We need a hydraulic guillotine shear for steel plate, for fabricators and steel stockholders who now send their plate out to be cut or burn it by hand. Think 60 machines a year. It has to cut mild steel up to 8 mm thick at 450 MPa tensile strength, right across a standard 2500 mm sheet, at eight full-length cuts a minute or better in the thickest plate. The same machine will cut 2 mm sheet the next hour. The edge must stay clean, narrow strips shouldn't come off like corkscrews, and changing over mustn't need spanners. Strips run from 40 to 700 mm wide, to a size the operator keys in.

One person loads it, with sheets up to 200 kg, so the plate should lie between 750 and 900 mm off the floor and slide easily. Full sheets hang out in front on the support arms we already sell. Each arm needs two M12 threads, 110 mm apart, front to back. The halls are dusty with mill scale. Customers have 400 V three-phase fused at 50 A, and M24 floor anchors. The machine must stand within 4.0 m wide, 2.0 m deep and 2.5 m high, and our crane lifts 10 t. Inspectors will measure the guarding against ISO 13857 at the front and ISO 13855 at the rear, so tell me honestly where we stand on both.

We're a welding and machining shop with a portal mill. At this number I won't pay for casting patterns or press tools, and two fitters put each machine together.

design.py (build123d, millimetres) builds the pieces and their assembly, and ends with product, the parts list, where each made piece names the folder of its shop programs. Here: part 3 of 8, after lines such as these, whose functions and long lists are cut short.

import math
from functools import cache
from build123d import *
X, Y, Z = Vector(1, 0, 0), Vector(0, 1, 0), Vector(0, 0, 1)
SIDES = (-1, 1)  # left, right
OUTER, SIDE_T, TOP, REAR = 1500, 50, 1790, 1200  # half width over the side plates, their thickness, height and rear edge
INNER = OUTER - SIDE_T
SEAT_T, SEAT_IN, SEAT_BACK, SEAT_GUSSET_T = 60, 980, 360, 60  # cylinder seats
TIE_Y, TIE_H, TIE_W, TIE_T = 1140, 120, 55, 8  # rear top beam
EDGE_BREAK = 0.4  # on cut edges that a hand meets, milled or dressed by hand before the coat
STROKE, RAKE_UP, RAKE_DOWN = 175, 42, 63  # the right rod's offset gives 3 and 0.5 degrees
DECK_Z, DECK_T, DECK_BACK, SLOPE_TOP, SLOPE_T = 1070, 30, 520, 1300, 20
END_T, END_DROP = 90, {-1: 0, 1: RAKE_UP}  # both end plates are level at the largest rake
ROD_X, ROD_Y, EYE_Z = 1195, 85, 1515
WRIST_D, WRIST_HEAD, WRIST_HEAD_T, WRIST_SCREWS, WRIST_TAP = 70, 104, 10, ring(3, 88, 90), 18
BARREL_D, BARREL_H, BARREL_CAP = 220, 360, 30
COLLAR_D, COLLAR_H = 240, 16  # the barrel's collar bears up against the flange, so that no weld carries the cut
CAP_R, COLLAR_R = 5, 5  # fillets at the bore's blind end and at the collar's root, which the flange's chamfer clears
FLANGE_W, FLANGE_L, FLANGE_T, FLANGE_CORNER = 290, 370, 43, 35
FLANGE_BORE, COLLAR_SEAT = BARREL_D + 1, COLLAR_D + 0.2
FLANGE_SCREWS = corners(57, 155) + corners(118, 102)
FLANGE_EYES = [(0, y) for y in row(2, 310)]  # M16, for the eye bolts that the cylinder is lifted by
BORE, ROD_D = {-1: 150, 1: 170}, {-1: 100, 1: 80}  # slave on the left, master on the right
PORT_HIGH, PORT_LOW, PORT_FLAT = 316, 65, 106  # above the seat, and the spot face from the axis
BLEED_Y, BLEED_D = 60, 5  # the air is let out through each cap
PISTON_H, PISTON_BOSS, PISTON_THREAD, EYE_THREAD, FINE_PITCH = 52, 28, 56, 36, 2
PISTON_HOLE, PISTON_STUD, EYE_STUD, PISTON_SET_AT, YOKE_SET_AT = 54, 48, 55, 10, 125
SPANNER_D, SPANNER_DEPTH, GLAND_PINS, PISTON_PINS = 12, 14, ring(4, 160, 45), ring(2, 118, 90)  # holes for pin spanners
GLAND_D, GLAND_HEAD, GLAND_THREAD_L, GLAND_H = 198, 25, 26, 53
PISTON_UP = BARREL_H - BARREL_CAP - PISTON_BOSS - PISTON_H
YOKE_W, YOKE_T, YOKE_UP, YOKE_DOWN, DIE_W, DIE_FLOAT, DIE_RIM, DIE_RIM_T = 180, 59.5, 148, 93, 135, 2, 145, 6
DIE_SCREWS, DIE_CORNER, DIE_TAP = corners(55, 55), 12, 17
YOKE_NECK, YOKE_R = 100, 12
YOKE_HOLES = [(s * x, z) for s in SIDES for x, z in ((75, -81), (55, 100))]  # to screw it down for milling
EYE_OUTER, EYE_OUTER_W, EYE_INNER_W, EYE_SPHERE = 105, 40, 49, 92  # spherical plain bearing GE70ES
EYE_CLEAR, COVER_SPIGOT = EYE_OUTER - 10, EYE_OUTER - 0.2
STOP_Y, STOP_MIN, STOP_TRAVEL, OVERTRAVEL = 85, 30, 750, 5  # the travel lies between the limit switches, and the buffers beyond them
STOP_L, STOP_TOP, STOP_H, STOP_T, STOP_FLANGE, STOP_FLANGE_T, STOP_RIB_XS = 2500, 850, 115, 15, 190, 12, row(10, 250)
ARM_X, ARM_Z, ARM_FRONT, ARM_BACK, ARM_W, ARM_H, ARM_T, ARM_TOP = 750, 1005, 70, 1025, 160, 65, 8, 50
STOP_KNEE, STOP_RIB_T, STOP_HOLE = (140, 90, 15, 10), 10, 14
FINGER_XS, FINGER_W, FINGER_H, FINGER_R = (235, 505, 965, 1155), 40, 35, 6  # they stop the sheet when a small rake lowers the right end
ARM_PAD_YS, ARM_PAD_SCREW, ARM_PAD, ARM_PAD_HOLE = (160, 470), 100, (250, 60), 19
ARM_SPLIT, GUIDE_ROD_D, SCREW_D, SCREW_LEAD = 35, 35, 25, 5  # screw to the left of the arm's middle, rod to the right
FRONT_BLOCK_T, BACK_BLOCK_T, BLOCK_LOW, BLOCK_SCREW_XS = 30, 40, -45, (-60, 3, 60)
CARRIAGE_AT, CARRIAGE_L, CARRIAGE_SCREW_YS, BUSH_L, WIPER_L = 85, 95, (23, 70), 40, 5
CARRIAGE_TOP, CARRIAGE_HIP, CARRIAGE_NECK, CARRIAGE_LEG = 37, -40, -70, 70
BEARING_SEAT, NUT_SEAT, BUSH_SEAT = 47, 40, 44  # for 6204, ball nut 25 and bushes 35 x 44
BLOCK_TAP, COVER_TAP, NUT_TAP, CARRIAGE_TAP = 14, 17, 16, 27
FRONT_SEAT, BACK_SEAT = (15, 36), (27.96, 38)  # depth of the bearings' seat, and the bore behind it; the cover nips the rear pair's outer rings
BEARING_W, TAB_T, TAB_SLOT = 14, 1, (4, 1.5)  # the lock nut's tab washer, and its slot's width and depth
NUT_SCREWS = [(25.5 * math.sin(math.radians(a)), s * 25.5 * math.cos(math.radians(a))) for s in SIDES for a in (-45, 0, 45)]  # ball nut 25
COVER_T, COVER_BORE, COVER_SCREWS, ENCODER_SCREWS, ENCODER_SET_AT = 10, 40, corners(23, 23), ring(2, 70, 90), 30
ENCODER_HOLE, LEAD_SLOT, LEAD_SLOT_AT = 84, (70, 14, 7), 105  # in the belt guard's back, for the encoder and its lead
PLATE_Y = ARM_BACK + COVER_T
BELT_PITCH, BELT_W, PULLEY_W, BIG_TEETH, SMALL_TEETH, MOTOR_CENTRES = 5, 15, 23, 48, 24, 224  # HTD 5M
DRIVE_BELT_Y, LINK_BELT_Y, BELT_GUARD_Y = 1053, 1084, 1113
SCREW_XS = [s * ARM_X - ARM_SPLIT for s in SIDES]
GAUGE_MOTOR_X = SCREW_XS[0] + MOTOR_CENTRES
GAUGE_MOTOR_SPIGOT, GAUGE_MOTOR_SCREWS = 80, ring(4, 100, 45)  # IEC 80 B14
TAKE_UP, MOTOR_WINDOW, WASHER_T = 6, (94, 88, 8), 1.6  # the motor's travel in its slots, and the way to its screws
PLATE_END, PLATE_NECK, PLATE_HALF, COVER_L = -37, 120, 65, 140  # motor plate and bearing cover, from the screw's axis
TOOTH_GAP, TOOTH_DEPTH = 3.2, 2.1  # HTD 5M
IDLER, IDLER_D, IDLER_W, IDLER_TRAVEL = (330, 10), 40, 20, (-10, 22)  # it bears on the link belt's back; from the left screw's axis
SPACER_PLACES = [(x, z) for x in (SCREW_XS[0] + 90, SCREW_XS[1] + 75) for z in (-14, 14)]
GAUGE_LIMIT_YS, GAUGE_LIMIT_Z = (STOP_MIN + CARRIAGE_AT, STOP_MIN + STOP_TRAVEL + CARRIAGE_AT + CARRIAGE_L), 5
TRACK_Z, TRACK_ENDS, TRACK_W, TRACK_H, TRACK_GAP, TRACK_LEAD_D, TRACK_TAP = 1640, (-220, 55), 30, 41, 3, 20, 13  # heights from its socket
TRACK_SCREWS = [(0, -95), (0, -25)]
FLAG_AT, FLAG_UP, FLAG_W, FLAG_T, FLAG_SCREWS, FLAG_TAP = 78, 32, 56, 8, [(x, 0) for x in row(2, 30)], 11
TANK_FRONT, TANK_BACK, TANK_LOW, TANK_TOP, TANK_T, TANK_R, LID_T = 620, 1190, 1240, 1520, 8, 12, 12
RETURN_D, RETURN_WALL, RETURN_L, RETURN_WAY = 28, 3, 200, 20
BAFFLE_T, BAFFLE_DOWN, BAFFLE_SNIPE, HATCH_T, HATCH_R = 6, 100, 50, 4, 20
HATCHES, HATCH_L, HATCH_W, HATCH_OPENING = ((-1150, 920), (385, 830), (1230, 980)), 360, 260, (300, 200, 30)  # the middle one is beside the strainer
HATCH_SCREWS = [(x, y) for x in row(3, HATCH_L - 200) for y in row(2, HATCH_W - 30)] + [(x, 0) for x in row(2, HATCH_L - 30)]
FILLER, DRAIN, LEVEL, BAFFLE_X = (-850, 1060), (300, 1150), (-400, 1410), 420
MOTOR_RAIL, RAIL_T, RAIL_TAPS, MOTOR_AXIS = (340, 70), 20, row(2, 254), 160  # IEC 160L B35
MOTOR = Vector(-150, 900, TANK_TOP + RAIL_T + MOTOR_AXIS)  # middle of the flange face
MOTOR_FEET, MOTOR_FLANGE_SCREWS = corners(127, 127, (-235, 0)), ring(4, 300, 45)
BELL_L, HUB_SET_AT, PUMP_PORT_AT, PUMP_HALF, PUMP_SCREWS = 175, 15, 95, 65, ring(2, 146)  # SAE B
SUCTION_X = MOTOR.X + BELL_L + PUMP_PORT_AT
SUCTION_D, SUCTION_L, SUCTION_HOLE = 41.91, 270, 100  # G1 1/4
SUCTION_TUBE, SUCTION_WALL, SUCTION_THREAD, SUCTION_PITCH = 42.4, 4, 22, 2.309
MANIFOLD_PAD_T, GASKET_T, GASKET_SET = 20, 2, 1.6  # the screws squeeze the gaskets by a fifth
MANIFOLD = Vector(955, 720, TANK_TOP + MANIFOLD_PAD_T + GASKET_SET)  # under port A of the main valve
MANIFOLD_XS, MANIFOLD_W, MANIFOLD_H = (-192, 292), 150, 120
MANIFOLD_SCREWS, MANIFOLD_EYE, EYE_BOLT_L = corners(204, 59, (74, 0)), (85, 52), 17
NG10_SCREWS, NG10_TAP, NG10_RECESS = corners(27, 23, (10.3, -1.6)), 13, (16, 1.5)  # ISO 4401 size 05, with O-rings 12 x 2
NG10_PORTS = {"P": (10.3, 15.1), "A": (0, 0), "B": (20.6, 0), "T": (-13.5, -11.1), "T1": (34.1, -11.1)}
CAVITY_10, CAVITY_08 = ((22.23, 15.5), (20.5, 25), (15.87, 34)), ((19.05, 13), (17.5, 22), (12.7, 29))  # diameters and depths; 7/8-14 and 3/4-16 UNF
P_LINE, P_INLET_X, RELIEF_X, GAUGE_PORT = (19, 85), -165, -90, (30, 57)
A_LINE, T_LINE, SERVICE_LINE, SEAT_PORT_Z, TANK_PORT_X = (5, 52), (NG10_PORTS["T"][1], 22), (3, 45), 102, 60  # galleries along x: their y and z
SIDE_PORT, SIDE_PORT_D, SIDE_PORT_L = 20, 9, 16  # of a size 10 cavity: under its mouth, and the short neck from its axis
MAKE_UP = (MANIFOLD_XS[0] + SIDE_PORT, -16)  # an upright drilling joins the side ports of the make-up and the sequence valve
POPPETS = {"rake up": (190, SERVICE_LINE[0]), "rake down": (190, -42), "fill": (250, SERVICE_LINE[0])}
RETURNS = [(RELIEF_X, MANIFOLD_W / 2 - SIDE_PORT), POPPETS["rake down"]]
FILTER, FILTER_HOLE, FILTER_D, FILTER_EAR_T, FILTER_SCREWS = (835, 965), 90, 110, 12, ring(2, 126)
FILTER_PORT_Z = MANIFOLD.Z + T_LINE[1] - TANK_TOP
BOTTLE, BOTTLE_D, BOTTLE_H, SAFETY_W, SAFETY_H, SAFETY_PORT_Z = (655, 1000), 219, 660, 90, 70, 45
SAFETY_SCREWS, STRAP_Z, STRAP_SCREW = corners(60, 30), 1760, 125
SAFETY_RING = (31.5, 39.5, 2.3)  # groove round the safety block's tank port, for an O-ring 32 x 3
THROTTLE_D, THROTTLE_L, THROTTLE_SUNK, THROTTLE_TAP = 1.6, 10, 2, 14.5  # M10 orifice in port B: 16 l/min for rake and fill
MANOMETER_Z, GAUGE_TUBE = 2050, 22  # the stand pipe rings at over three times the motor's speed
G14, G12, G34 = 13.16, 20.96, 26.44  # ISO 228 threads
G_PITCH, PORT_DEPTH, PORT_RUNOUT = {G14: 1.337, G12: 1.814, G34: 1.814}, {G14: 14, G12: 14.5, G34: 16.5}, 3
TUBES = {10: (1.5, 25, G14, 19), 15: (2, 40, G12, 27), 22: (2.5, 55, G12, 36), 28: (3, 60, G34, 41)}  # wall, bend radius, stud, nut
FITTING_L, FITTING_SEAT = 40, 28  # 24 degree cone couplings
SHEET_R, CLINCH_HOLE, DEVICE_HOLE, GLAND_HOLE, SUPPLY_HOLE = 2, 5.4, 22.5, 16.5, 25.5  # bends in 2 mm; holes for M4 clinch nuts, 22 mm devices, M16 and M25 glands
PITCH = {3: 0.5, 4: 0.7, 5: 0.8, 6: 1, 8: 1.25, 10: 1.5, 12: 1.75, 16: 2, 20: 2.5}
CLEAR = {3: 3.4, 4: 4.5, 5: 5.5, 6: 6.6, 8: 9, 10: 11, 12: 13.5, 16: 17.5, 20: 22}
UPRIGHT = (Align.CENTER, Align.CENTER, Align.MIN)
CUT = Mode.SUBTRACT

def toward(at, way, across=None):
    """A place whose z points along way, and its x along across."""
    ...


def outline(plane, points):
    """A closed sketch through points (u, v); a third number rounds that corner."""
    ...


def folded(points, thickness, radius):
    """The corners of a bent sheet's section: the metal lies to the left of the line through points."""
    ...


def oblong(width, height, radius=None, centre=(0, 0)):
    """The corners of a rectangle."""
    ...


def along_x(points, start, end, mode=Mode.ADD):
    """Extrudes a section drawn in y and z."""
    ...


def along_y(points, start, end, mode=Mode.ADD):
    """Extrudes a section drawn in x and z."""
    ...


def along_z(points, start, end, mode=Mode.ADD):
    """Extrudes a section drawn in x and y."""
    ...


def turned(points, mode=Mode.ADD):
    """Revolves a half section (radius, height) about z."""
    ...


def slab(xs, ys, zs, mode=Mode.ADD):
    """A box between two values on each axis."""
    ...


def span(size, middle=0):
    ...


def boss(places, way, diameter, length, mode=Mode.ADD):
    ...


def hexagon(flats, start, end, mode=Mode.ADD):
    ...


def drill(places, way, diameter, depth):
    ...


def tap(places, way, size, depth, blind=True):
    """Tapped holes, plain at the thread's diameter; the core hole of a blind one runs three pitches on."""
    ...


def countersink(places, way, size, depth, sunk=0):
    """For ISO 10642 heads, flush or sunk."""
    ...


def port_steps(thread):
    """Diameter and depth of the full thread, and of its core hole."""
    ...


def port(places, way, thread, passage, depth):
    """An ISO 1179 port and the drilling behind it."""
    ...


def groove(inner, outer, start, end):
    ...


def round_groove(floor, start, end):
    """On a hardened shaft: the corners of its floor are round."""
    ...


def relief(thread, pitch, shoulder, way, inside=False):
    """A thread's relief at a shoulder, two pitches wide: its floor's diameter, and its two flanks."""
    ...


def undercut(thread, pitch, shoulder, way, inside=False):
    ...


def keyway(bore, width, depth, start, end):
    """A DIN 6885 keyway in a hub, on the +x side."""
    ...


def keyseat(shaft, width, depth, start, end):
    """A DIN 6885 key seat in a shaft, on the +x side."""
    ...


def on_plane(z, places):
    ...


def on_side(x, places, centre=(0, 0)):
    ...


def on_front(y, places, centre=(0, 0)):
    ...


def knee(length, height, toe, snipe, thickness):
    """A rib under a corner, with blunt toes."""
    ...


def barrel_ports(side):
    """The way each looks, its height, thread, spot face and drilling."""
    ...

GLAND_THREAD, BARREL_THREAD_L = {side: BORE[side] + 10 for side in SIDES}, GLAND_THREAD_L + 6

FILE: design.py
def barrel(side):
    """Bored blind from below; the seat is z = 0."""
    bore, thread, top = BORE[side] / 2, GLAND_THREAD[side] / 2, BARREL_H - BARREL_CAP
    with BuildPart() as body:
        turned([(thread, 0), (COLLAR_D / 2, 0), (COLLAR_D / 2, COLLAR_H), (BARREL_D / 2, COLLAR_H, COLLAR_R), (BARREL_D / 2, BARREL_H - 3), (BARREL_D / 2 - 3, BARREL_H),
                (0, BARREL_H), (0, top), (bore, top, CAP_R), (bore, BARREL_THREAD_L + 6), (bore + 2, BARREL_THREAD_L), (thread, BARREL_THREAD_L)])
        undercut(2 * thread, FINE_PITCH, BARREL_THREAD_L, -1, inside=True)
        for way, z, size, spot_face, passage in barrel_ports(side):
            drill([way * PORT_FLAT + Z * z], way, spot_face, 10)
            port([way * PORT_FLAT + Z * z], -way, size, passage, PORT_FLAT - bore + 5)
        port([(0, BLEED_Y, BARREL_H)], -Z, G14, BLEED_D, BARREL_CAP)
    return body.part


def make_master_barrel():
    return barrel(1)


def make_slave_barrel():
    return barrel(-1)


def make_cylinder_flange():
    x, y, c = FLANGE_W / 2, FLANGE_L / 2, FLANGE_CORNER
    with BuildPart() as flange:
        along_z([(x - c, -y), (x, c - y), (x, y - c), (x - c, y), (c - x, y), (-x, y - c), (-x, c - y), (c - x, -y)], 0, FLANGE_T)
        drill([(0, 0, 0)], Z, FLANGE_BORE, FLANGE_T)
        drill([(0, 0, 0)], Z, COLLAR_SEAT, COLLAR_H)
        with Locations((0, 0, COLLAR_H)):
            Cone(FLANGE_BORE / 2 + COLLAR_R, FLANGE_BORE / 2, COLLAR_R, align=UPRIGHT, mode=CUT)
        drill(on_plane(0, FLANGE_SCREWS), Z, CLEAR[20], FLANGE_T)
        tap(on_plane(0, FLANGE_EYES), Z, 16, FLANGE_T, blind=False)
    return flange.part


PISTON_SEAL_AT, PISTON_BANDS_AT, BAND_T, PISTON_SET_TOP = 20, (5, 37), 1.5, PISTON_THREAD / 2 + 20
WIPER_AT, ROD_SEAL_AT, ROD_BAND_AT, BACKUP_AT = -21, -6, 18, 39.5


def piston_grooves(side):
    """For the seal and two guide bands: floor diameter and flanks."""
    return [(BORE[side] - 15, (PISTON_SEAL_AT, PISTON_SEAL_AT + 12))] + [(BORE[side] - 2 * BAND_T, (z, z + 10)) for z in PISTON_BANDS_AT]


def piston(side):
    """A set screw under the lower guide band locks it on the rod."""
    radius = BORE[side] / 2 - 0.2
    with BuildPart() as head:
        turned([(0, 0), (radius - 1, 0), (radius, 1), (radius, PISTON_H - 1), (radius - 1, PISTON_H), (45, PISTON_H), (45, PISTON_H + PISTON_BOSS), (0, PISTON_H + PISTON_BOSS)])
        drill([(0, 0, 0)], Z, PISTON_THREAD, PISTON_HOLE)
        undercut(PISTON_THREAD, FINE_PITCH, PISTON_HOLE, -1, inside=True)
        for floor, flanks in piston_grooves(side):
            groove(floor, BORE[side], *flanks)
        drill(on_plane(PISTON_H, PISTON_PINS), -Z, SPANNER_D, SPANNER_DEPTH)
        tap([(0, 0, PISTON_SET_AT)], X, 8, PISTON_SET_TOP, blind=False)
        drill([(PISTON_SET_TOP, 0, PISTON_SET_AT)], X, CLEAR[8], radius)
    return head.part


def make_master_piston():
    return piston(1)


def make_slave_piston():
    return piston(-1)


def rod_length(side):
    return TOP + PISTON_UP - END_DROP[side] - EYE_Z - YOKE_UP


def piston_rod(side):
    """The shoulder that bears on the yoke is z = 0."""
    radius, length = ROD_D[side] / 2 - 0.02, rod_length(side)
    eye, head, top = EYE_THREAD / 2, PISTON_THREAD / 2, rod_length(side) + PISTON_STUD
    with BuildPart() as rod:
        turned([(0, -EYE_STUD), (eye - 1.5, -EYE_STUD), (eye, 1.5 - EYE_STUD), (eye, 0), (radius - 2, 0), (radius, 6), (radius, length), (head, length),
                (head, top - 1.5), (head - 1.5, top), (0, top)])
        for floor, flanks in (relief(EYE_THREAD, FINE_PITCH, 0, -1), relief(PISTON_THREAD, FINE_PITCH, length, 1)):
            round_groove(floor, *flanks)
    return rod.part


def make_master_rod():
    return piston_rod(1)


def make_slave_rod():
    return piston_rod(-1)


def gland_grooves(side):
    """In the bore, for wiper, seal and guide band: floor diameter and flanks."""
    return [(ROD_D[side] + deep, (z, z + width)) for deep, z, width in ((8, WIPER_AT, 6), (15, ROD_SEAL_AT, 12), (2 * BAND_T, ROD_BAND_AT, 25))]


RING_DEEP, RING_CORD, RING_ROOM, BACKUP_T = 8.2, 5, 6.5, 1.5  # a back-up ring under the O-ring, on the side away from the oil, shuts the gap to the bore
RING_FLANKS, GLAND_RING_AT = (BACKUP_AT, BACKUP_AT + BACKUP_T + RING_ROOM), BACKUP_AT + BACKUP_T + RING_CORD / 2


def gland(side):
    """Screwed into the barrel; its head centres the cylinder in the seat, and its boss ends the stroke."""
    bore, rod, thread, stop = BORE[side] / 2, ROD_D[side] / 2, GLAND_THREAD[side] / 2, PISTON_UP - STROKE
    with BuildPart() as head:
        turned([(rod + 0.2, -GLAND_HEAD), (GLAND_D / 2 - 2, -GLAND_HEAD), (GLAND_D / 2 - 0.05, 3 - GLAND_HEAD), (GLAND_D / 2 - 0.05, 0), (thread, 0), (thread, GLAND_THREAD_L - 1.5),
                (thread - 1.5, GLAND_THREAD_L), (bore - 0.04, GLAND_THREAD_L), (bore - 0.04, GLAND_H - 2), (bore - 1, GLAND_H), (rod + 15, GLAND_H), (rod + 15, stop), (rod + 1.2, stop),
                (rod + 0.2, stop - 3)])
        undercut(2 * thread, FINE_PITCH, 0, 1)
        for floor, flanks in gland_grooves(side):
            groove(0, floor, *flanks)
        groove(BORE[side] - RING_DEEP, BORE[side], *RING_FLANKS)
        drill(on_plane(-GLAND_HEAD, GLAND_PINS), Z, SPANNER_D, SPANNER_DEPTH)
    return head.part


def make_master_gland():
    return gland(1)


def make_slave_gland():
    return gland(-1)


YOKE_WINDOW, YOKE_TAP = oblong(DIE_W + 2 * DIE_FLOAT, DIE_W, DIE_CORNER - 1), EYE_STUD + 3


def make_rod_yoke():
    """The die floats lengthwise in its window as the rake changes."""
    half = YOKE_W / 2
    with BuildPart() as yoke:
        along_y([(-half, -YOKE_DOWN, YOKE_R), (half, -YOKE_DOWN, YOKE_R), (half, YOKE_DOWN), (YOKE_NECK / 2, YOKE_UP), (-YOKE_NECK / 2, YOKE_UP), (-half, YOKE_DOWN)], *span(YOKE_T))
        along_y(YOKE_WINDOW, *span(YOKE_T), CUT)
        drill(on_front(-YOKE_T / 2, YOKE_HOLES), Y, CLEAR[6], YOKE_T)
        drill([(0, 0, YOKE_UP)], -Z, EYE_THREAD, YOKE_TAP)
        drill([(0, 0, YOKE_UP)], -Z, EYE_THREAD - FINE_PITCH, YOKE_TAP + 3 * FINE_PITCH)
        tap([(0, 0, YOKE_SET_AT)], Y, 8, YOKE_T / 2, blind=False)
        for s in SIDES:
            tap(on_side(s * half, FLAG_SCREWS, (0, FLAG_AT)), X * -s, 5, FLAG_TAP)
    return yoke.part


DIE_HALF, DIE_BODY, DIE_FLANGE = YOKE_T / 2 + 0.05, oblong(DIE_W - 0.1, DIE_W - 0.1, DIE_CORNER), oblong(DIE_RIM + 2 * DIE_FLOAT, DIE_RIM, DIE_CORNER)


def make_yoke_die():
    with BuildPart() as die:
        along_z(DIE_BODY, -DIE_HALF, DIE_HALF)
        along_z(DIE_FLANGE, -DIE_HALF - DIE_RIM_T, -DIE_HALF)
        drill([(0, 0, DIE_HALF)], -Z, EYE_OUTER, DIE_HALF + EYE_OUTER_W / 2)
        drill([(0, 0, 0)], -Z, EYE_CLEAR, YOKE_T)
        tap(on_plane(DIE_HALF, DIE_SCREWS), -Z, 6, DIE_TAP)
    return die.part


def make_die_cover():
    with BuildPart() as cover:
        along_z(DIE_FLANGE, 0, DIE_RIM_T)
        boss([(0, 0, 0)], -Z, COVER_SPIGOT, DIE_HALF - EYE_OUTER_W / 2)
        drill([(0, 0, DIE_RIM_T)], -Z, EYE_CLEAR, YOKE_T)
        countersink(on_plane(DIE_RIM_T, DIE_SCREWS), -Z, 6, DIE_RIM_T)
    return cover.part


def make_eye_outer():
    with BuildPart() as race:
        Cylinder(EYE_OUTER / 2, EYE_OUTER_W)
        Sphere(EYE_SPHERE / 2 + 0.05, mode=CUT)
    return race.part


def make_eye_inner():
    with BuildPart() as ball:
        Sphere(EYE_SPHERE / 2)
        Box(EYE_OUTER, EYE_OUTER, EYE_INNER_W, mode=Mode.INTERSECT)
        Hole(WRIST_D / 2)
    return ball.part

def make_position_sensor():
    """Its back is z = 0, and its plug stands there in a hole of the gusset."""
    with BuildPart() as sensor:
        along_y(oblong(TRACK_W, TRACK_H, 3, (0, TRACK_H / 2)), *TRACK_ENDS)
        drill(on_plane(0, TRACK_SCREWS), Z, 6, TRACK_TAP)
    return sensor.part


def make_sensor_flag():
    reach = ROD_X - YOKE_W / 2 - SEAT_IN - SEAT_GUSSET_T - TRACK_H - TRACK_GAP
    low, high = span(FLAG_T, FLAG_UP)
    with BuildPart() as flag:
        along_x([(-10, 0), (high, 0), (high, reach), (low, reach), (low, FLAG_T), (-10, FLAG_T)], *span(FLAG_W))
        drill(on_plane(0, FLAG_SCREWS), Z, CLEAR[5], FLAG_T)
    return flag.part


# ======== Back gauge: two arms under the beam, each with a ball screw and a guide rod; z = 0 is their axis
ARM_INSIDE, ARM_CEILING = ARM_W - 2 * ARM_T, ARM_TOP - ARM_T
BLOCK_YS = (ARM_FRONT + FRONT_BLOCK_T / 2, ARM_BACK - BACK_BLOCK_T / 2)
CARRIAGE_Y = STOP_Y + CARRIAGE_AT


def make_gauge_arm():
    with BuildPart() as arm:
        slab(span(ARM_W), (ARM_FRONT, ARM_BACK), (ARM_TOP - ARM_H, ARM_TOP))
        slab(span(ARM_INSIDE), (ARM_FRONT, ARM_BACK), (ARM_TOP - ARM_H, ARM_CEILING), CUT)
        countersink([(x, y, ARM_TOP) for x in BLOCK_SCREW_XS for y in BLOCK_YS], -Z, 8, ARM_T)
        drill([(-ARM_W / 2, y, GAUGE_LIMIT_Z) for y in GAUGE_LIMIT_YS], X, 12, ARM_T)  # M12 x 1
    return arm.part


def make_arm_pad():
    with BuildPart() as pad:
        Box(*ARM_PAD, DECK_Z - ARM_Z - ARM_TOP, align=UPRIGHT)
        drill([(s * ARM_PAD_SCREW, 0, 0) for s in SIDES], Z, ARM_PAD_HOLE, DECK_Z - ARM_Z - ARM_TOP)  # play to square the arms
    return pad.part


def end_block(thickness):
    with BuildPart() as block:
        slab(span(ARM_INSIDE - 0.4), span(thickness), (BLOCK_LOW, ARM_CEILING))
        drill([(ARM_SPLIT, -thickness / 2, 0)], Y, GUIDE_ROD_D, thickness)
        tap([(x, 0, ARM_CEILING) for x in BLOCK_SCREW_XS], -Z, 8, BLOCK_TAP)
        tap([(ARM_SPLIT, 0, BLOCK_LOW)], Z, 8, -BLOCK_LOW, blind=False)
    return block.part


def make_front_block():
    with BuildPart() as block:
        add(end_block(FRONT_BLOCK_T))
        drill([(-ARM_SPLIT, FRONT_BLOCK_T / 2, 0)], -Y, BEARING_SEAT, FRONT_SEAT[0])  # one bearing, floating
        drill([(-ARM_SPLIT, FRONT_BLOCK_T / 2, 0)], -Y, FRONT_SEAT[1], FRONT_BLOCK_T)
    return block.part


def make_rear_block():
    with BuildPart() as block:
        add(end_block(BACK_BLOCK_T))
        drill([(-ARM_SPLIT, BACK_BLOCK_T / 2, 0)], -Y, BEARING_SEAT, BACK_SEAT[0])  # an angular contact pair, fixed
        drill([(-ARM_SPLIT, BACK_BLOCK_T / 2, 0)], -Y, BACK_SEAT[1], BACK_BLOCK_T)
        tap(on_front(BACK_BLOCK_T / 2, COVER_SCREWS, (-ARM_SPLIT, 0)), -Y, 6, COVER_TAP)
    return block.part


GUIDE_ROD_FIT = GUIDE_ROD_D - 0.05


def make_guide_rod():
    with BuildPart() as rod:
        Cylinder(GUIDE_ROD_FIT / 2, ARM_BACK - ARM_FRONT, align=UPRIGHT)
        chamfer(rod.edges().filter_by(GeomType.CIRCLE), 1.5)
    return rod.part


def make_carriage():
    half, low = ARM_INSIDE / 2 - 4, STOP_TOP - ARM_Z
    flank = [(CARRIAGE_LEG / 2, low), (CARRIAGE_LEG / 2, CARRIAGE_NECK), (half, CARRIAGE_HIP), (half, CARRIAGE_TOP)]
    with BuildPart() as carriage:
        along_y([(-x, z) for x, z in flank[::-1]] + flank, 0, CARRIAGE_L)
        drill([(-ARM_SPLIT, 0, 0)], Y, NUT_SEAT, CARRIAGE_L)
        drill([(ARM_SPLIT, 0, 0)], Y, BUSH_SEAT, CARRIAGE_L)
        tap(on_front(CARRIAGE_L, NUT_SCREWS, (-ARM_SPLIT, 0)), -Y, 6, NUT_TAP)
        tap([(0, y, low) for y in CARRIAGE_SCREW_YS], Z, 12, CARRIAGE_TAP)
    return carriage.part


def make_stop_face():
    left, right = span(STOP_L)
    fingers = [(x + s * FINGER_W / 2, z, FINGER_R) for x in FINGER_XS for s in SIDES for z in (FINGER_H, 0)[::s]]
    with BuildPart() as face:
        along_y([(right, 0), (right, -STOP_H), (left, -STOP_H), (left, 0), *fingers], 0, STOP_T)
    return face.part


def make_stop_flange():
    with BuildPart() as flange:
        slab(span(STOP_L), (STOP_T, STOP_FLANGE), (-STOP_FLANGE_T, 0))
        drill([(s * ARM_X, CARRIAGE_AT + y, 0) for s in SIDES for y in CARRIAGE_SCREW_YS], -Z, STOP_HOLE, STOP_FLANGE_T)
    return flange.part


def make_stop_rib():
    return knee(*STOP_KNEE, STOP_RIB_T)


def take_up_slot(width, centre):
    return oblong(width + TAKE_UP, width, width / 2, centre)


def idler_slot(width, screw_x=0):
    low, high = IDLER_TRAVEL
    return oblong(width, width + high - low, width / 2, (screw_x + IDLER[0], IDLER[1] + (low + high) / 2))


SPIGOT_SLOT = take_up_slot(GAUGE_MOTOR_SPIGOT + 0.4, (MOTOR_CENTRES, 0))


def make_motor_plate():
    """It closes the left screw's bearings and carries the motor and the idler, which slide in their slots to tighten the belts."""
    half = [(PLATE_END, BLOCK_LOW, 5), (PLATE_NECK, BLOCK_LOW), (MOTOR_CENTRES - PLATE_HALF, -PLATE_HALF), (IDLER[0] + IDLER_D / 2 + 5, -PLATE_HALF, 15)]
    with BuildPart() as plate:
        along_y(half + [(x, -z, *rest) for x, z, *rest in half[::-1]], 0, COVER_T)
        drill([(0, 0, 0)], Y, COVER_BORE, COVER_T)
        for slot in (SPIGOT_SLOT, idler_slot(CLEAR[10]), *[take_up_slot(CLEAR[6], (MOTOR_CENTRES + x, z)) for x, z in GAUGE_MOTOR_SCREWS]):
            along_y(slot, 0, COVER_T, CUT)
        countersink(on_front(COVER_T, COVER_SCREWS), -Y, 6, COVER_T)
        tap(on_front(0, SPACER_PLACES[:2], (-SCREW_XS[0], 0)), Y, 6, COVER_T, blind=False)
    return plate.part


def make_bearing_cover():
    with BuildPart() as cover:
        along_y(oblong(COVER_L, -2 * BLOCK_LOW, 5, (PLATE_END + COVER_L / 2, 0)), 0, COVER_T)
        drill([(0, 0, 0)], Y, COVER_BORE, COVER_T)
        countersink(on_front(COVER_T, COVER_SCREWS), -Y, 6, COVER_T)
        tap(on_front(0, SPACER_PLACES[2:], (-SCREW_XS[1], 0)), Y, 6, COVER_T, blind=False)
        tap(on_front(0, ENCODER_SCREWS), Y, 3, COVER_T, blind=False)
    return cover.part


BELT_GUARD_XS, BELT_GUARD_H, BELT_GUARD_T = (SCREW_XS[0] - 70, SCREW_XS[1] + 110), 112, 2
BELT_GUARD_RIM, SPACER_L = PLATE_Y + BELT_GUARD_T + 0.5, BELT_GUARD_Y - PLATE_Y - BELT_GUARD_T


def make_belt_guard():
    (left, right), half, rim, face = BELT_GUARD_XS, BELT_GUARD_H / 2, BELT_GUARD_RIM, BELT_GUARD_Y + BELT_GUARD_T
    with BuildPart() as guard:
        along_x(folded([(rim, -half), (face, -half), (face, half), (rim, half)], BELT_GUARD_T, SHEET_R), left + 4, right - 4)
        along_z(folded([(right, rim), (right, face), (left, face), (left, rim)], BELT_GUARD_T, SHEET_R), 4 - half, half - 4)
        drill(on_front(BELT_GUARD_Y, SPACER_PLACES), Y, CLEAR[6], 2)
    return guard.part


def make_belt_guard_back():
    with BuildPart() as back:
        slab(BELT_GUARD_XS, (0, BELT_GUARD_T), span(BELT_GUARD_H))
        for x, diameter in zip(SCREW_XS, (COVER_BORE, ENCODER_HOLE)):
            drill([(x, 0, 0)], Y, diameter, BELT_GUARD_T)
        along_y(oblong(*MOTOR_WINDOW, (GAUGE_MOTOR_X, 0)), 0, BELT_GUARD_T, CUT)
        along_y(idler_slot(24, SCREW_XS[0]), 0, BELT_GUARD_T, CUT)
        along_y(oblong(*LEAD_SLOT, (SCREW_XS[1] - LEAD_SLOT_AT, 0)), 0, BELT_GUARD_T, CUT)
        drill(on_front(0, SPACER_PLACES), Y, CLEAR[6], BELT_GUARD_T)
    return back.part


SCREW_SHOULDERS = (ARM_FRONT + FRONT_BLOCK_T, ARM_BACK - 2 * BEARING_W)


def make_ball_screw():
    """z is the machine's y; the ends are machined, with a slotted M20 x 1 thread and two key seats."""
    front, back = SCREW_SHOULDERS
    end, seat = LINK_BELT_Y + PULLEY_W / 2 + 2, 20.01 / 2  # k6 under the bearings
    with BuildPart() as screw:
        turned([(0, front - 15), (seat, front - 15), (seat, front), (SCREW_D / 2, front), (SCREW_D / 2, back), (seat, back), (seat, ARM_BACK), (10, ARM_BACK),
                (10, PLATE_Y), (8.5, PLATE_Y), (8.5, end), (0, end)])
        for y in (DRIVE_BELT_Y, LINK_BELT_Y):
            keyseat(17, 5, 3, *span(20, y))
        slab((10 - TAB_SLOT[1] - 0.1, 11), span(TAB_SLOT[0]), (ARM_BACK, PLATE_Y), CUT)
    return screw.part


NUT_OILER = Rot(0, 0, 67.5) * toward((30.8, 0, 6), X)  # between two screws, looking down


def make_ball_nut():
    with BuildPart() as nut:
        Cylinder(31, 12, align=UPRIGHT)
        Box(48, 62, 24, mode=Mode.INTERSECT)
        boss([(0, 0, 0)], -Z, 39.96, 60)
        drill([(0, 0, 12)], -Z, SCREW_D + 0.1, 72)
        drill(on_plane(0, NUT_SCREWS), Z, CLEAR[6], 12)
        with Locations(NUT_OILER):
            Cylinder(5, 1, align=UPRIGHT, mode=CUT)
            Cylinder(3, 12, mode=CUT)
            Cylinder(1.5, 40, mode=CUT)
    return nut.part


def pulley_radius(count):
    return BELT_PITCH * count / math.pi / 2 - 0.57


def pulley(count, bore, key, depth):
    radius, half = pulley_radius(count), PULLEY_W / 2
    with BuildPart() as wheel:
        turned([(bore / 2, -half), (radius + 4, -half), (radius + 4, 2 - half), (radius, 3 - half), (radius, half - 3), (radius + 4, half - 2), (radius + 4, half), (bore / 2, half)])
        with PolarLocations(radius - TOOTH_DEPTH + TOOTH_GAP / 2, count):
            Cylinder(TOOTH_GAP / 2, BELT_W + 1, mode=CUT)
        keyway(bore, key, depth, -half, half)
        drill([(0, 0, 0)], -X, 5, radius + 4)
    return wheel.part


def make_screw_pulley():
    return pulley(BIG_TEETH, 17, 5, 2.3)


def make_motor_pulley():
    return pulley(SMALL_TEETH, 19, 6, 2.8)


def belt(first, second, centres):
    with BuildPart() as loop:
        for grow, mode in ((2, Mode.ADD), (0, CUT)):
            a, b = pulley_radius(first) + grow, pulley_radius(second) + grow
            c = (a - b) / centres
            s = math.sqrt(1 - c * c)
            with BuildSketch():
                with BuildLine():
                    ThreePointArc((a * c, a * s), (-a, 0), (a * c, -a * s))
                    ThreePointArc((centres + b * c, b * s), (centres + b, 0), (centres + b * c, -b * s))
                    for e in SIDES:
                        Line((a * c, e * a * s), (centres + b * c, e * b * s))
                make_face()
            extrude(amount=BELT_W / 2, both=True, mode=mode)
    return loop.part


def make_drive_belt():
    return belt(BIG_TEETH, SMALL_TEETH, MOTOR_CENTRES)


def make_link_belt():
    """Its upper run dips under the idler."""
    idler, centres = Vector(IDLER[0], -IDLER[1]), (Vector(0, 0), Vector(2 * ARM_X, 0))
    with BuildPart() as loop:
        for grow, mode in ((2, Mode.ADD), (0, CUT)):
            radius, dip, touches = pulley_radius(BIG_TEETH) + grow, IDLER_D / 2 + 2 - grow, []
            with BuildSketch():
                with BuildLine():
                    for s, centre in zip(SIDES, centres):
                        way = idler - centre
                        normal = way.normalized().rotate(Axis.Z, s * math.degrees(math.acos((radius + dip) / way.length)))
                        touches.append(idler - normal * dip)
                        ThreePointArc(centre + Y * radius, centre + X * s * radius, centre + normal * radius)
                        Line(centre + normal * radius, touches[-1])
                    ThreePointArc(touches[0], idler + Y * dip, touches[1])
                    Line(*[centre + Y * radius for centre in centres])
                make_face()
            extrude(amount=BELT_W / 2, both=True, mode=mode)
    return loop.part


def make_idler_stud():
    """The shoulder that bears on the motor plate is z = 0."""
    start, end = span(IDLER_W + 0.2, LINK_BELT_Y - PLATE_Y)
    with BuildPart() as stud:
        hexagon(19, 0, start)
        turned([(0, -24), (5, -24), (5, 0), (8.5, 0), (8.5, end), (11, end), (11, end + 3), (0, end + 3)])
    return stud.part


def make_gauge_motor():
    """IEC 80 B14 with a brake; the flange face is z = 0."""
    with BuildPart() as motor:
        turned([(0, 3), (39.98, 3), (39.98, 0), (60, 0), (60, -16), (70, -30), (70, -190), (79, -190), (79, -300, 18), (0, -300)])
        with Locations((0, 0, -110)), PolarLocations(73, 20):
            Box(12, 3, 150)
        slab((65, 125), span(95), (-150, -55))
        drill([(0, 0, 3)], -Z, 19.1, 120)
        drill(on_plane(0, GAUGE_MOTOR_SCREWS), -Z, 6, 14)
    return motor.part


def keyed_shaft(diameter, inside, outside, key, proud, start):
    with BuildPart() as shaft:
        boss([(0, 0, -inside)], Z, diameter, inside + outside)
        slab((0, diameter / 2 + proud), span(key), (start, outside - 2))
    return shaft.part


def make_gauge_motor_shaft():
    return keyed_shaft(19, 116.9, 40, 6, 2.5, 10)


def make_encoder():
    with BuildPart() as case:
        Cylinder(29, 26, align=UPRIGHT)
        slab(span(12), span(80), (0, 1.5))
        drill([(0, 0, 0)], Z, 26.1, 26)
        drill(on_plane(0, ENCODER_SCREWS), Z, CLEAR[3], 1.5)
    return case.part


def make_encoder_hub():
    with BuildPart() as hub:
        add(sleeve(17, 26, 34))
        drill([(0, 0, ENCODER_SET_AT)], -X, 4, 13)
    return hub.part


def make_screw_lock_nut():
    with BuildPart() as nut:
        turned([(10, 0), (13, 0), (16, 1.5), (16, 6), (10, 6)])
        with Locations((0, 0, 3)), PolarLocations(16, 4):
            Box(4, 4, 6, mode=CUT)
    return nut.part


def make_tab_washer():
    """MB4: its inner tab lies in the screw's slot, and an outer one is bent into the nut."""
    width = TAB_SLOT[0] - 0.2
    with BuildPart() as washer:
        add(sleeve(20.1, 26, TAB_T))
        slab((10.1 - TAB_SLOT[1], 14.1 + TAB_T), span(width), (0, TAB_T))
        slab((14.1, 14.1 + TAB_T), span(width), (0, 5))
    return washer.part


def make_spacer():
    """Hexagon spacer M6, male and female."""
    with BuildPart() as post:
        hexagon(10, 0, SPACER_L)
        boss([(0, 0, 0)], -Z, 6, 10)
        drill([(0, 0, SPACER_L)], -Z, 6, 12)
    return post.part


def proximity_switch(thread, length, nut_at, flats):
    """The sensing face is z = 0."""
    with BuildPart() as switch:
        Cylinder(thread / 2, length, align=UPRIGHT)
        hexagon(flats, nut_at, nut_at + thread / 4)
    return switch.part


# ======== Tank and power unit
LID_LOW, LID_YS = TANK_TOP - LID_T, (TANK_FRONT - 8, TANK_BACK + 8)
TANK_SECTION = [(TANK_FRONT, LID_LOW), (TANK_FRONT, TANK_LOW), (TANK_BACK, TANK_LOW), (TANK_BACK, LID_LOW)]
RETURN_PLACES = [(MANIFOLD.X + x, MANIFOLD.Y + y) for x, y in RETURNS] + [BOTTLE]


def make_tank_trough():
    """Welded between the side plates, which are its ends."""
    with BuildPart() as trough:
        along_x(folded(TANK_SECTION, TANK_T, TANK_R), -INNER, INNER)
        drill(on_plane(TANK_LOW, [DRAIN]), Z, G12, TANK_T)
        drill(on_front(TANK_BACK, [LEVEL]), -Y, G34, TANK_T)
    return trough.part


def make_tank_baffle():
    front, back, low = TANK_FRONT + TANK_T, TANK_BACK - TANK_T, TANK_LOW + TANK_T
    top, snipe = LID_LOW - BAFFLE_DOWN, BAFFLE_SNIPE
    with BuildPart() as baffle:
        along_x([(front, top), (front, low + snipe), (front + snipe, low), (back - snipe, low), (back, low + snipe), (back, top)], *span(BAFFLE_T))
    return baffle.part


def make_tank_lid():
    with BuildPart() as lid:
        slab(span(2 * INNER), LID_YS, (-LID_T, 0))
        chamfer(lid.edges().filter_by(Axis.X), EDGE_BREAK)
        for x, y in HATCHES:
            along_z(oblong(*HATCH_OPENING, (x, y)), -LID_T, 0, CUT)
            tap([(x + dx, y + dy, 0) for dx, dy in HATCH_SCREWS], -Z, 8, LID_T, blind=False)
        drill([(SUCTION_X, MOTOR.Y, 0)], -Z, SUCTION_HOLE, LID_T)
        drill(on_plane(0, [FILLER]), -Z, SUCTION_D, LID_T)
        drill(on_plane(0, RETURN_PLACES), -Z, RETURN_D, LID_T)
        drill(on_plane(0, [FILTER]), -Z, FILTER_HOLE, LID_T)
        tap([(FILTER[0] + x, FILTER[1] + y, 0) for x, y in FILTER_SCREWS], -Z, 8, LID_T, blind=False)
        tap([(BOTTLE[0] + x, BOTTLE[1] + y, 0) for x, y in SAFETY_SCREWS], -Z, 10, LID_T, blind=False)
    return lid.part


def make_return_tube():
    """It leads the returning oil under the surface."""
    return sleeve(RETURN_D - 2 * RETURN_WALL, RETURN_D, RETURN_L)


def make_hatch():
    with BuildPart() as hatch:
        along_z(oblong(HATCH_L, HATCH_W, HATCH_R), 0, HATCH_T)
        drill(on_plane(0, HATCH_SCREWS), Z, CLEAR[8], HATCH_T)
    return hatch.part


def make_hatch_gasket():
    with BuildPart() as gasket:
        along_z(oblong(HATCH_L, HATCH_W, HATCH_R), 0, GASKET_T)
        along_z(oblong(*HATCH_OPENING), 0, GASKET_T, CUT)
        drill(on_plane(0, HATCH_SCREWS), Z, CLEAR[8], GASKET_T)
    return gasket.part


def make_motor_rail():
    with BuildPart() as rail:
        Box(*MOTOR_RAIL, RAIL_T, align=UPRIGHT)
        tap([(x, 0, 0) for x in RAIL_TAPS], Z, 12, RAIL_T, blind=False)
    return rail.part


def make_pump_motor():
    """IEC 160L B35; the flange face is x = 0."""
    with BuildPart() as motor:
        revolve(outline(Plane.XY, [(5, 0), (5, 124.98), (0, 124.98), (0, 175), (-18, 175), (-18, 105), (-60, 105), (-70, 128), (-420, 128), (-420, 157), (-550, 157, 35), (-550, 0)]), Axis.X)
        with Locations(*[Pos(-245, 0, 0) * Rot(turn, 0, 0) * Pos(0, 0, 140) for turn in range(-108, 109, 12)]):
            Box(340, 5, 32)
        slab((-260, -100), span(160), (120, 225))  # terminal box, opened from above
        for s in SIDES:
            slab((-390, -80), (s * 60, s * 157), (-MOTOR_AXIS, 20 - MOTOR_AXIS))
            slab((-390, -80), (s * 60, s * 95), (-MOTOR_AXIS, -80))
        drill(on_plane(-MOTOR_AXIS, MOTOR_FEET), Z, 14.5, 20)
        drill(on_side(0, MOTOR_FLANGE_SCREWS), -X, 18.5, 18)
        drill([(5, 0, 0)], -X, 42.1, 305)
    return motor.part


def make_pump_motor_shaft():
    return keyed_shaft(42, 299.9, 110, 12, 3, 20)


def make_bell_housing():
    with BuildPart() as bell:
        turned([(125, 0), (175, 0), (175, 20), (128, 20), (92, BELL_L - 22), (92, BELL_L), (50.8, BELL_L), (50.8, BELL_L - 22), (82, BELL_L - 22), (118, 20), (118, 5.5), (125, 5.5)])
        drill(on_plane(0, MOTOR_FLANGE_SCREWS), Z, 16, 20)
        drill(on_plane(BELL_L, PUMP_SCREWS), -Z, 12, 22)
    return bell.part


def sector(inner, outer, middle, half):
    return [(r * math.cos(math.radians(middle + a)), r * math.sin(math.radians(middle + a))) for r, a in ((inner, -half), (outer, -half), (outer, 0), (outer, half), (inner, half))]


def coupling_hub(bore, key, depth, length, first_jaw):
    """Jaw coupling size 38; the hub's face is z = 0."""
    with BuildPart() as hub:
        boss([(0, 0, 0)], -Z, 80, length)
        for k in range(3):
            along_z(sector(23, 40, first_jaw + 120 * k, 20), 0, 21)
        drill([(0, 0, 0)], -Z, bore, length)
        keyway(bore, key, depth, -length, 0)
        drill([(0, 0, -HUB_SET_AT)], -X, 8, 40)
    return hub.part


def make_motor_hub():
    return coupling_hub(42, 12, 3.3, 60, 60)


def make_pump_hub():
    return coupling_hub(22.23, 6.35, 3, 30, 0)


def make_spider():
    with BuildPart() as spider:
        add(Pos(0, 0, 3) * sleeve(30, 42, 18))
        for k in range(6):
            along_z(sector(19, 39, 30 + 60 * k, 10), 0, 24)
    return spider.part


def make_pump():
    """Internal gear pump with an SAE B flange at x = 0; suction below, pressure above."""
    with BuildPart() as pump:
        along_x([(-87, -12, 10), (0, -68, 55), (87, -12, 10), (87, 12, 10), (0, 68, 55), (-87, 12, 10)], 0, 16)
        boss([(0, 0, 0)], -X, 101.56, 8)
        along_x(oblong(112, 2 * PUMP_HALF, 24), 16, 175)
        drill(on_side(0, PUMP_SCREWS), X, 14.3, 16)
        drill([(-8, 0, 0)], X, 22.33, 68)
        drill([(PUMP_PORT_AT, 0, -PUMP_HALF)], Z, SUCTION_D, 22)
        port([(PUMP_PORT_AT, 0, PUMP_HALF)], -Z, G34, 20, 2 * PUMP_HALF)
    return pump.part


def make_pump_shaft():
    return keyed_shaft(22.23, 59.9, 41, 6.35, 2.8, 13)


def make_suction_pipe():
    """Threaded G1 1/4 at both ends."""
    bore, thread, tube = SUCTION_TUBE / 2 - SUCTION_WALL, SUCTION_D / 2, SUCTION_TUBE / 2
    half = [(bore, 0), (thread - 1.5, 0), (thread, 1.5), (thread, SUCTION_THREAD + 6), (tube, SUCTION_THREAD + 7)]
    with BuildPart() as pipe:
        turned(half + [(r, SUCTION_L - z) for r, z in half[::-1]])
    return pipe.part


def make_strainer():
    with BuildPart() as strainer:
        turned([(0, -110), (43, -110), (43, 0), (28, 0), (28, 20), (SUCTION_D / 2, 20), (SUCTION_D / 2, 0), (17, 0), (17, -4), (40, -4), (40, -106), (0, -106)])
        with PolarLocations(41.5, 12), Locations((0, 0, -55)):
            Box(8, 12, 86, mode=CUT)  # windows behind the mesh
    return strainer.part


def make_suction_collar():
    with BuildPart() as collar:
        turned([(SUCTION_D / 2 - 0.6, -10), (SUCTION_HOLE / 2 + 1.2, -10), (SUCTION_HOLE / 2 + 1.2, 0), (62, 0), (62, 6), (28, 6), (26, 18), (SUCTION_D / 2 - 0.6, 18)])
    return collar.part


def make_filler():
    with BuildPart() as filler:
        turned([(16, -14), (SUCTION_D / 2, -14), (SUCTION_D / 2, 0), (28, 0), (28, 18), (40, 18), (40, 58, 10), (0, 58), (0, 52), (16, 52)])
        drill([(-40, 0, 26)], X, 5, 80)
    return filler.part


def make_return_filter():
    """Its bowl hangs in the tank and ends under the oil; the element comes out through the cap."""
    radius = FILTER_D / 2
    with BuildPart() as body:
        turned([(0, -220), (16, -220), (16, -180), (FILTER_HOLE / 2 - 1, -180, 10), (FILTER_HOLE / 2 - 1, 0), (radius - 5, 0), (radius - 5, 66), (radius, 66), (radius, 78, 4), (0, 78)])
        along_z(oblong(150, FILTER_D, 45), 0, FILTER_EAR_T)
        hexagon(27, 78, 88)
        boss([(0, 0, FILTER_PORT_Z)], Y, 42, radius)
        drill(on_plane(0, FILTER_SCREWS), Z, CLEAR[8], FILTER_EAR_T)
        port([(0, radius, FILTER_PORT_Z)], -Y, G34, 22, radius)
        drill([(0, 0, -220)], Z, 26, 280)
    return body.part


def make_sight_glass():
    with BuildPart() as glass:
        hexagon(32, 0, 9)
        boss([(0, 0, 0)], -Z, G34, 10)
        drill([(0, 0, 9)], -Z, 20, 2)
    return glass.part


def make_drain_valve():
    with BuildPart() as valve:
        hexagon(27, 0, 50)
        boss([(0, 0, 0)], -Z, G12, 10)
        boss([(0, 0, 25)], Y, 12, 26)
        slab((-8, 60), (23, 26), span(14, 25))
    return valve.part


def manifold_plate(thickness):
    with BuildPart() as plate:
        slab(MANIFOLD_XS, span(MANIFOLD_W), (0, thickness))
        drill(on_plane(0, RETURNS), Z, RETURN_WAY, thickness)
    return plate.part


def make_manifold_pad():
    with BuildPart() as pad:
        add(manifold_plate(MANIFOLD_PAD_T))
        tap(on_plane(0, MANIFOLD_SCREWS), Z, 10, MANIFOLD_PAD_T, blind=False)
    return pad.part


def make_manifold_gasket():
    with BuildPart() as gasket:
        add(manifold_plate(GASKET_T))
        drill(on_plane(0, MANIFOLD_SCREWS), Z, CLEAR[10], GASKET_T)
    return gasket.part


def manifold_drillings():
    """Each is a mouth, a way, a diameter, a depth, and the thread of its port or the steps of its valve's cavity."""
    top, half, (left, right), (line_y, line_z) = MANIFOLD_H, MANIFOLD_W / 2, MANIFOLD_XS, P_LINE
    floors = {"P": line_z - 4, "A": A_LINE[1] - 8, "B": SERVICE_LINE[1] - 6, "T": T_LINE[1], "T1": T_LINE[1]}
    valve = [((*NG10_PORTS[name], top), -Z, 10 - PITCH[10] if name == "B" else 11, top - floor, None) for name, floor in floors.items()]
    pump = [((left, line_y, line_z), X, 16, GAUGE_PORT[0] + 8 - left, G12), ((P_INLET_X, line_y, top), -Z, 18, top - line_z, G34),
            ((RELIEF_X, half, line_z), -Y, 14, half - line_y, CAVITY_10),
            ((*RETURNS[0], 0), Z, 16, line_z - SIDE_PORT_L, None), ((*RETURNS[0], line_z - SIDE_PORT_L), Z, SIDE_PORT_D, SIDE_PORT_L, None),
            ((*GAUGE_PORT, top), -Z, 5, top - line_z, G12), ((GAUGE_PORT[0], half, line_z), -Y, 5, half - line_y, G14)]
    neck = A_LINE[0] - SIDE_PORT_L
    cutting = [((0, -half, A_LINE[1]), Y, 10, half, G12), ((left, *A_LINE), X, 14, -left, CAVITY_10),
               ((left + SIDE_PORT, -half, A_LINE[1]), Y, 16, half + neck, G12), ((left + SIDE_PORT, neck, A_LINE[1]), Y, SIDE_PORT_D, SIDE_PORT_L, None)]
    make_up = [((left, *T_LINE), X, 14, NG10_PORTS["T"][0] - left, CAVITY_10), ((*MAKE_UP, top), -Z, SIDE_PORT_D, top - T_LINE[1], G14)]
    tank = [((right, *T_LINE), -X, 18, right - NG10_PORTS["T"][0] + 8, G12), ((TANK_PORT_X, half, T_LINE[1]), -Y, 22, half - T_LINE[0] + 10, G34)]
    service = [((right, *SERVICE_LINE), -X, 8, right - NG10_PORTS["B"][0], G14),
               *[((*place, top), -Z, 6, top if name == "rake down" else top - SERVICE_LINE[1], CAVITY_08) for name, place in POPPETS.items()],
               ((POPPETS["rake up"][0], -half, SEAT_PORT_Z), Y, 6, half + SERVICE_LINE[0], G14), ((POPPETS["fill"][0], half, SEAT_PORT_Z), -Y, 6, half - SERVICE_LINE[0], G14)]
    return valve + pump + cutting + make_up + tank + service


def make_manifold():
    """The main valve sends the pump's oil through the filter to tank, to the rake and fill poppets (B), or to the hold-downs (A);
    from A it reaches the master only through the sequence valve. As the rake is let down, the make-up valve fills the master's top from the tank gallery."""
    with BuildPart() as block:
        slab(MANIFOLD_XS, span(MANIFOLD_W), (0, MANIFOLD_H))
        drill(on_plane(0, MANIFOLD_SCREWS), Z, CLEAR[10], MANIFOLD_H)
        tap(on_plane(MANIFOLD_H, NG10_SCREWS), -Z, 6, NG10_TAP)
        tap(on_plane(MANIFOLD_H, [MANIFOLD_EYE]), -Z, 10, EYE_BOLT_L + 3)
        tap(on_plane(MANIFOLD_H, [NG10_PORTS["B"]]), -Z, 10, THROTTLE_TAP, blind=False)
        for mouth, way, diameter, depth, seat in manifold_drillings():
            for step in (*(port_steps(seat) if seat in PORT_DEPTH else seat or ()), (diameter, depth)):
                drill([mouth], way, *step)
            with Locations(toward(way * depth + mouth, way)):  # the drill's point
                Cone(diameter / 2, 0, 0.3 * diameter, align=UPRIGHT, mode=CUT)
    return block.part


def make_main_valve():
    x, y = NG10_PORTS["P"][0], NG10_SCREWS[0][1] + 23
    with BuildPart() as valve:
        slab(span(100, x), span(70, y), (0, 82))
        boss([(x - 145, y, 42)], X, 62, 290)
        for s in SIDES:
            slab(span(30, x + s * 75), span(30, y), (65, 108))  # plugs
        drill(on_plane(0, NG10_SCREWS), Z, CLEAR[6], 82)
        drill(on_plane(30, NG10_SCREWS), Z, 11, 52)
        drill(on_plane(0, NG10_PORTS.values()), Z, 10, 20)
        drill(on_plane(0, NG10_PORTS.values()), Z, *NG10_RECESS)
    return valve.part


def make_throttle():
    with BuildPart() as orifice:
        add(fastener("ISO4026", 10, THROTTLE_L))
        drill([(0, 0, 0)], -Z, THROTTLE_D, THROTTLE_L)
    return orifice.part


CARTRIDGE_10 = [(0, -32), (7.92, -32), (7.92, -14), (11.115, -14), (11.115, 0)]  # nose and thread


def make_make_up_valve():
    """It opens from its nose to its side."""
    with BuildPart() as valve:
        turned([*CARTRIDGE_10, (0, 0)])
        hexagon(25.4, 0, 8)
    return valve.part


def pressure_valve():
    with BuildPart() as valve:
        turned([*CARTRIDGE_10, (11, 0), (11, 55), (16, 55), (16, 72, 3), (0, 72)])
        hexagon(27, 0, 12)
    return valve.part


def make_poppet_valve():
    with BuildPart() as valve:
        turned([(0, -27), (6.33, -27), (6.33, -12), (9.525, -12), (9.525, 0), (9, 0), (9, 10), (18, 10), (18, 54), (9, 54), (9, 64), (0, 64)])
        hexagon(24, 0, 9)
    return valve.part


def port_valve(thread, flats, length, passage):
    """In a hexagon body with a stud and a port; the barrel's spot face is z = 0."""
    with BuildPart() as valve:
        hexagon(flats, 0, length)
        boss([(0, 0, 0)], -Z, thread, 12)
        port([(0, 0, length)], -Z, thread, passage, length + 12)
    return valve.part


def plug(thread):
    with BuildPart() as body:
        turned([(0, -12), (thread / 2, -12), (thread / 2, 0), (thread / 2 + 3, 0), (thread / 2 + 3, 4), (0, 4)])
        hexagon(round(thread / 2.1), -3, 4, CUT)
    return body.part

def fitting(tube):
    """Male stud coupling with cutting ring and nut; the port's face is z = 0."""
    wall, _, thread, flats = TUBES[tube]
    with BuildPart() as body:
        hexagon(flats - 4 * (tube > 15), 0, 10)
        boss([(0, 0, -12)], Z, thread, 12)
        boss([(0, 0, 10)], Z, tube + 6, 10)
        hexagon(flats, 20, FITTING_L)
        drill([(0, 0, -12)], Z, min(tube - 2 * wall, thread - 6), FITTING_L)
        drill([(0, 0, FITTING_L)], -Z, tube, FITTING_L - FITTING_SEAT)
    return body.part


def make_gauge_connector():
    with BuildPart() as body:
        hexagon(TUBES[GAUGE_TUBE][3], 0, 36)
        drill([(0, 0, 0)], Z, GAUGE_TUBE, 12)
        port([(0, 0, 36)], -Z, G14, 5, 36)
    return body.part


def make_manometer():
    with BuildPart() as gauge:
        boss([(0, 0, -12)], Z, G14, 12)
        slab(span(14), span(14), (0, 16))
        boss([(0, -16, 45)], Y, 63, 28)
        drill([(0, -16, 45)], Y, 56, 2)
    return gauge.part


def make_safety_block():
    half = SAFETY_W / 2
    with BuildPart() as block:
        Box(SAFETY_W, SAFETY_W, SAFETY_H, align=UPRIGHT)
        Box(145, SAFETY_W, 14, align=UPRIGHT)
        boss([(half, 0, SAFETY_PORT_Z)], X, 26, 45)  # relief valve and dump cock
        drill(on_plane(0, SAFETY_SCREWS), Z, CLEAR[10], 14)
        drill([(0, 0, SAFETY_H)], -Z, 42, 18)
        drill([(0, 0, SAFETY_H)], -Z, 20, 34)
        drill([(0, 0, 0)], Z, 12, 20)  # tank port of relief valve and dump cock
        groove(*SAFETY_RING[:2], 0, SAFETY_RING[2])
        port([(0, -half, SAFETY_PORT_Z)], Y, G12, 13, half)
        port([(0, half, SAFETY_PORT_Z)], -Y, G14, 7, half)
        port([(-half, 0, SAFETY_PORT_Z)], X, G14, 5, half)
    return block.part


def make_accumulator():
    radius, top = BOTTLE_D / 2, BOTTLE_H
    with BuildPart() as bottle:
        turned([(10, -16), (21, -16), (21, 0), (36, 0), (36, 45), (radius, 45, 73), (radius, top - 70, 73), (36, top - 70), (36, top - 55), (16, top - 55), (16, top), (0, top),
                (0, top - 80), (radius - 10, top - 80, 63), (radius - 10, 55, 63), (10, 55)])
    return bottle.part


def make_strap():
    reach = TIE_Y - BOTTLE[1]
    with BuildPart() as strap:
        Cylinder(BOTTLE_D / 2 + 3, 30)
        slab(span(120), (60, reach), span(30))
        slab(span(2 * STRAP_SCREW + 30), (reach - 8, reach), span(30))
        slab(span(16), (-BOTTLE_D / 2 - 25, 0), span(30))  # clamping ears
        Hole(BOTTLE_D / 2)
        drill([(s * STRAP_SCREW, reach, 0) for s in SIDES], -Y, CLEAR[8], 8)
    return strap.part
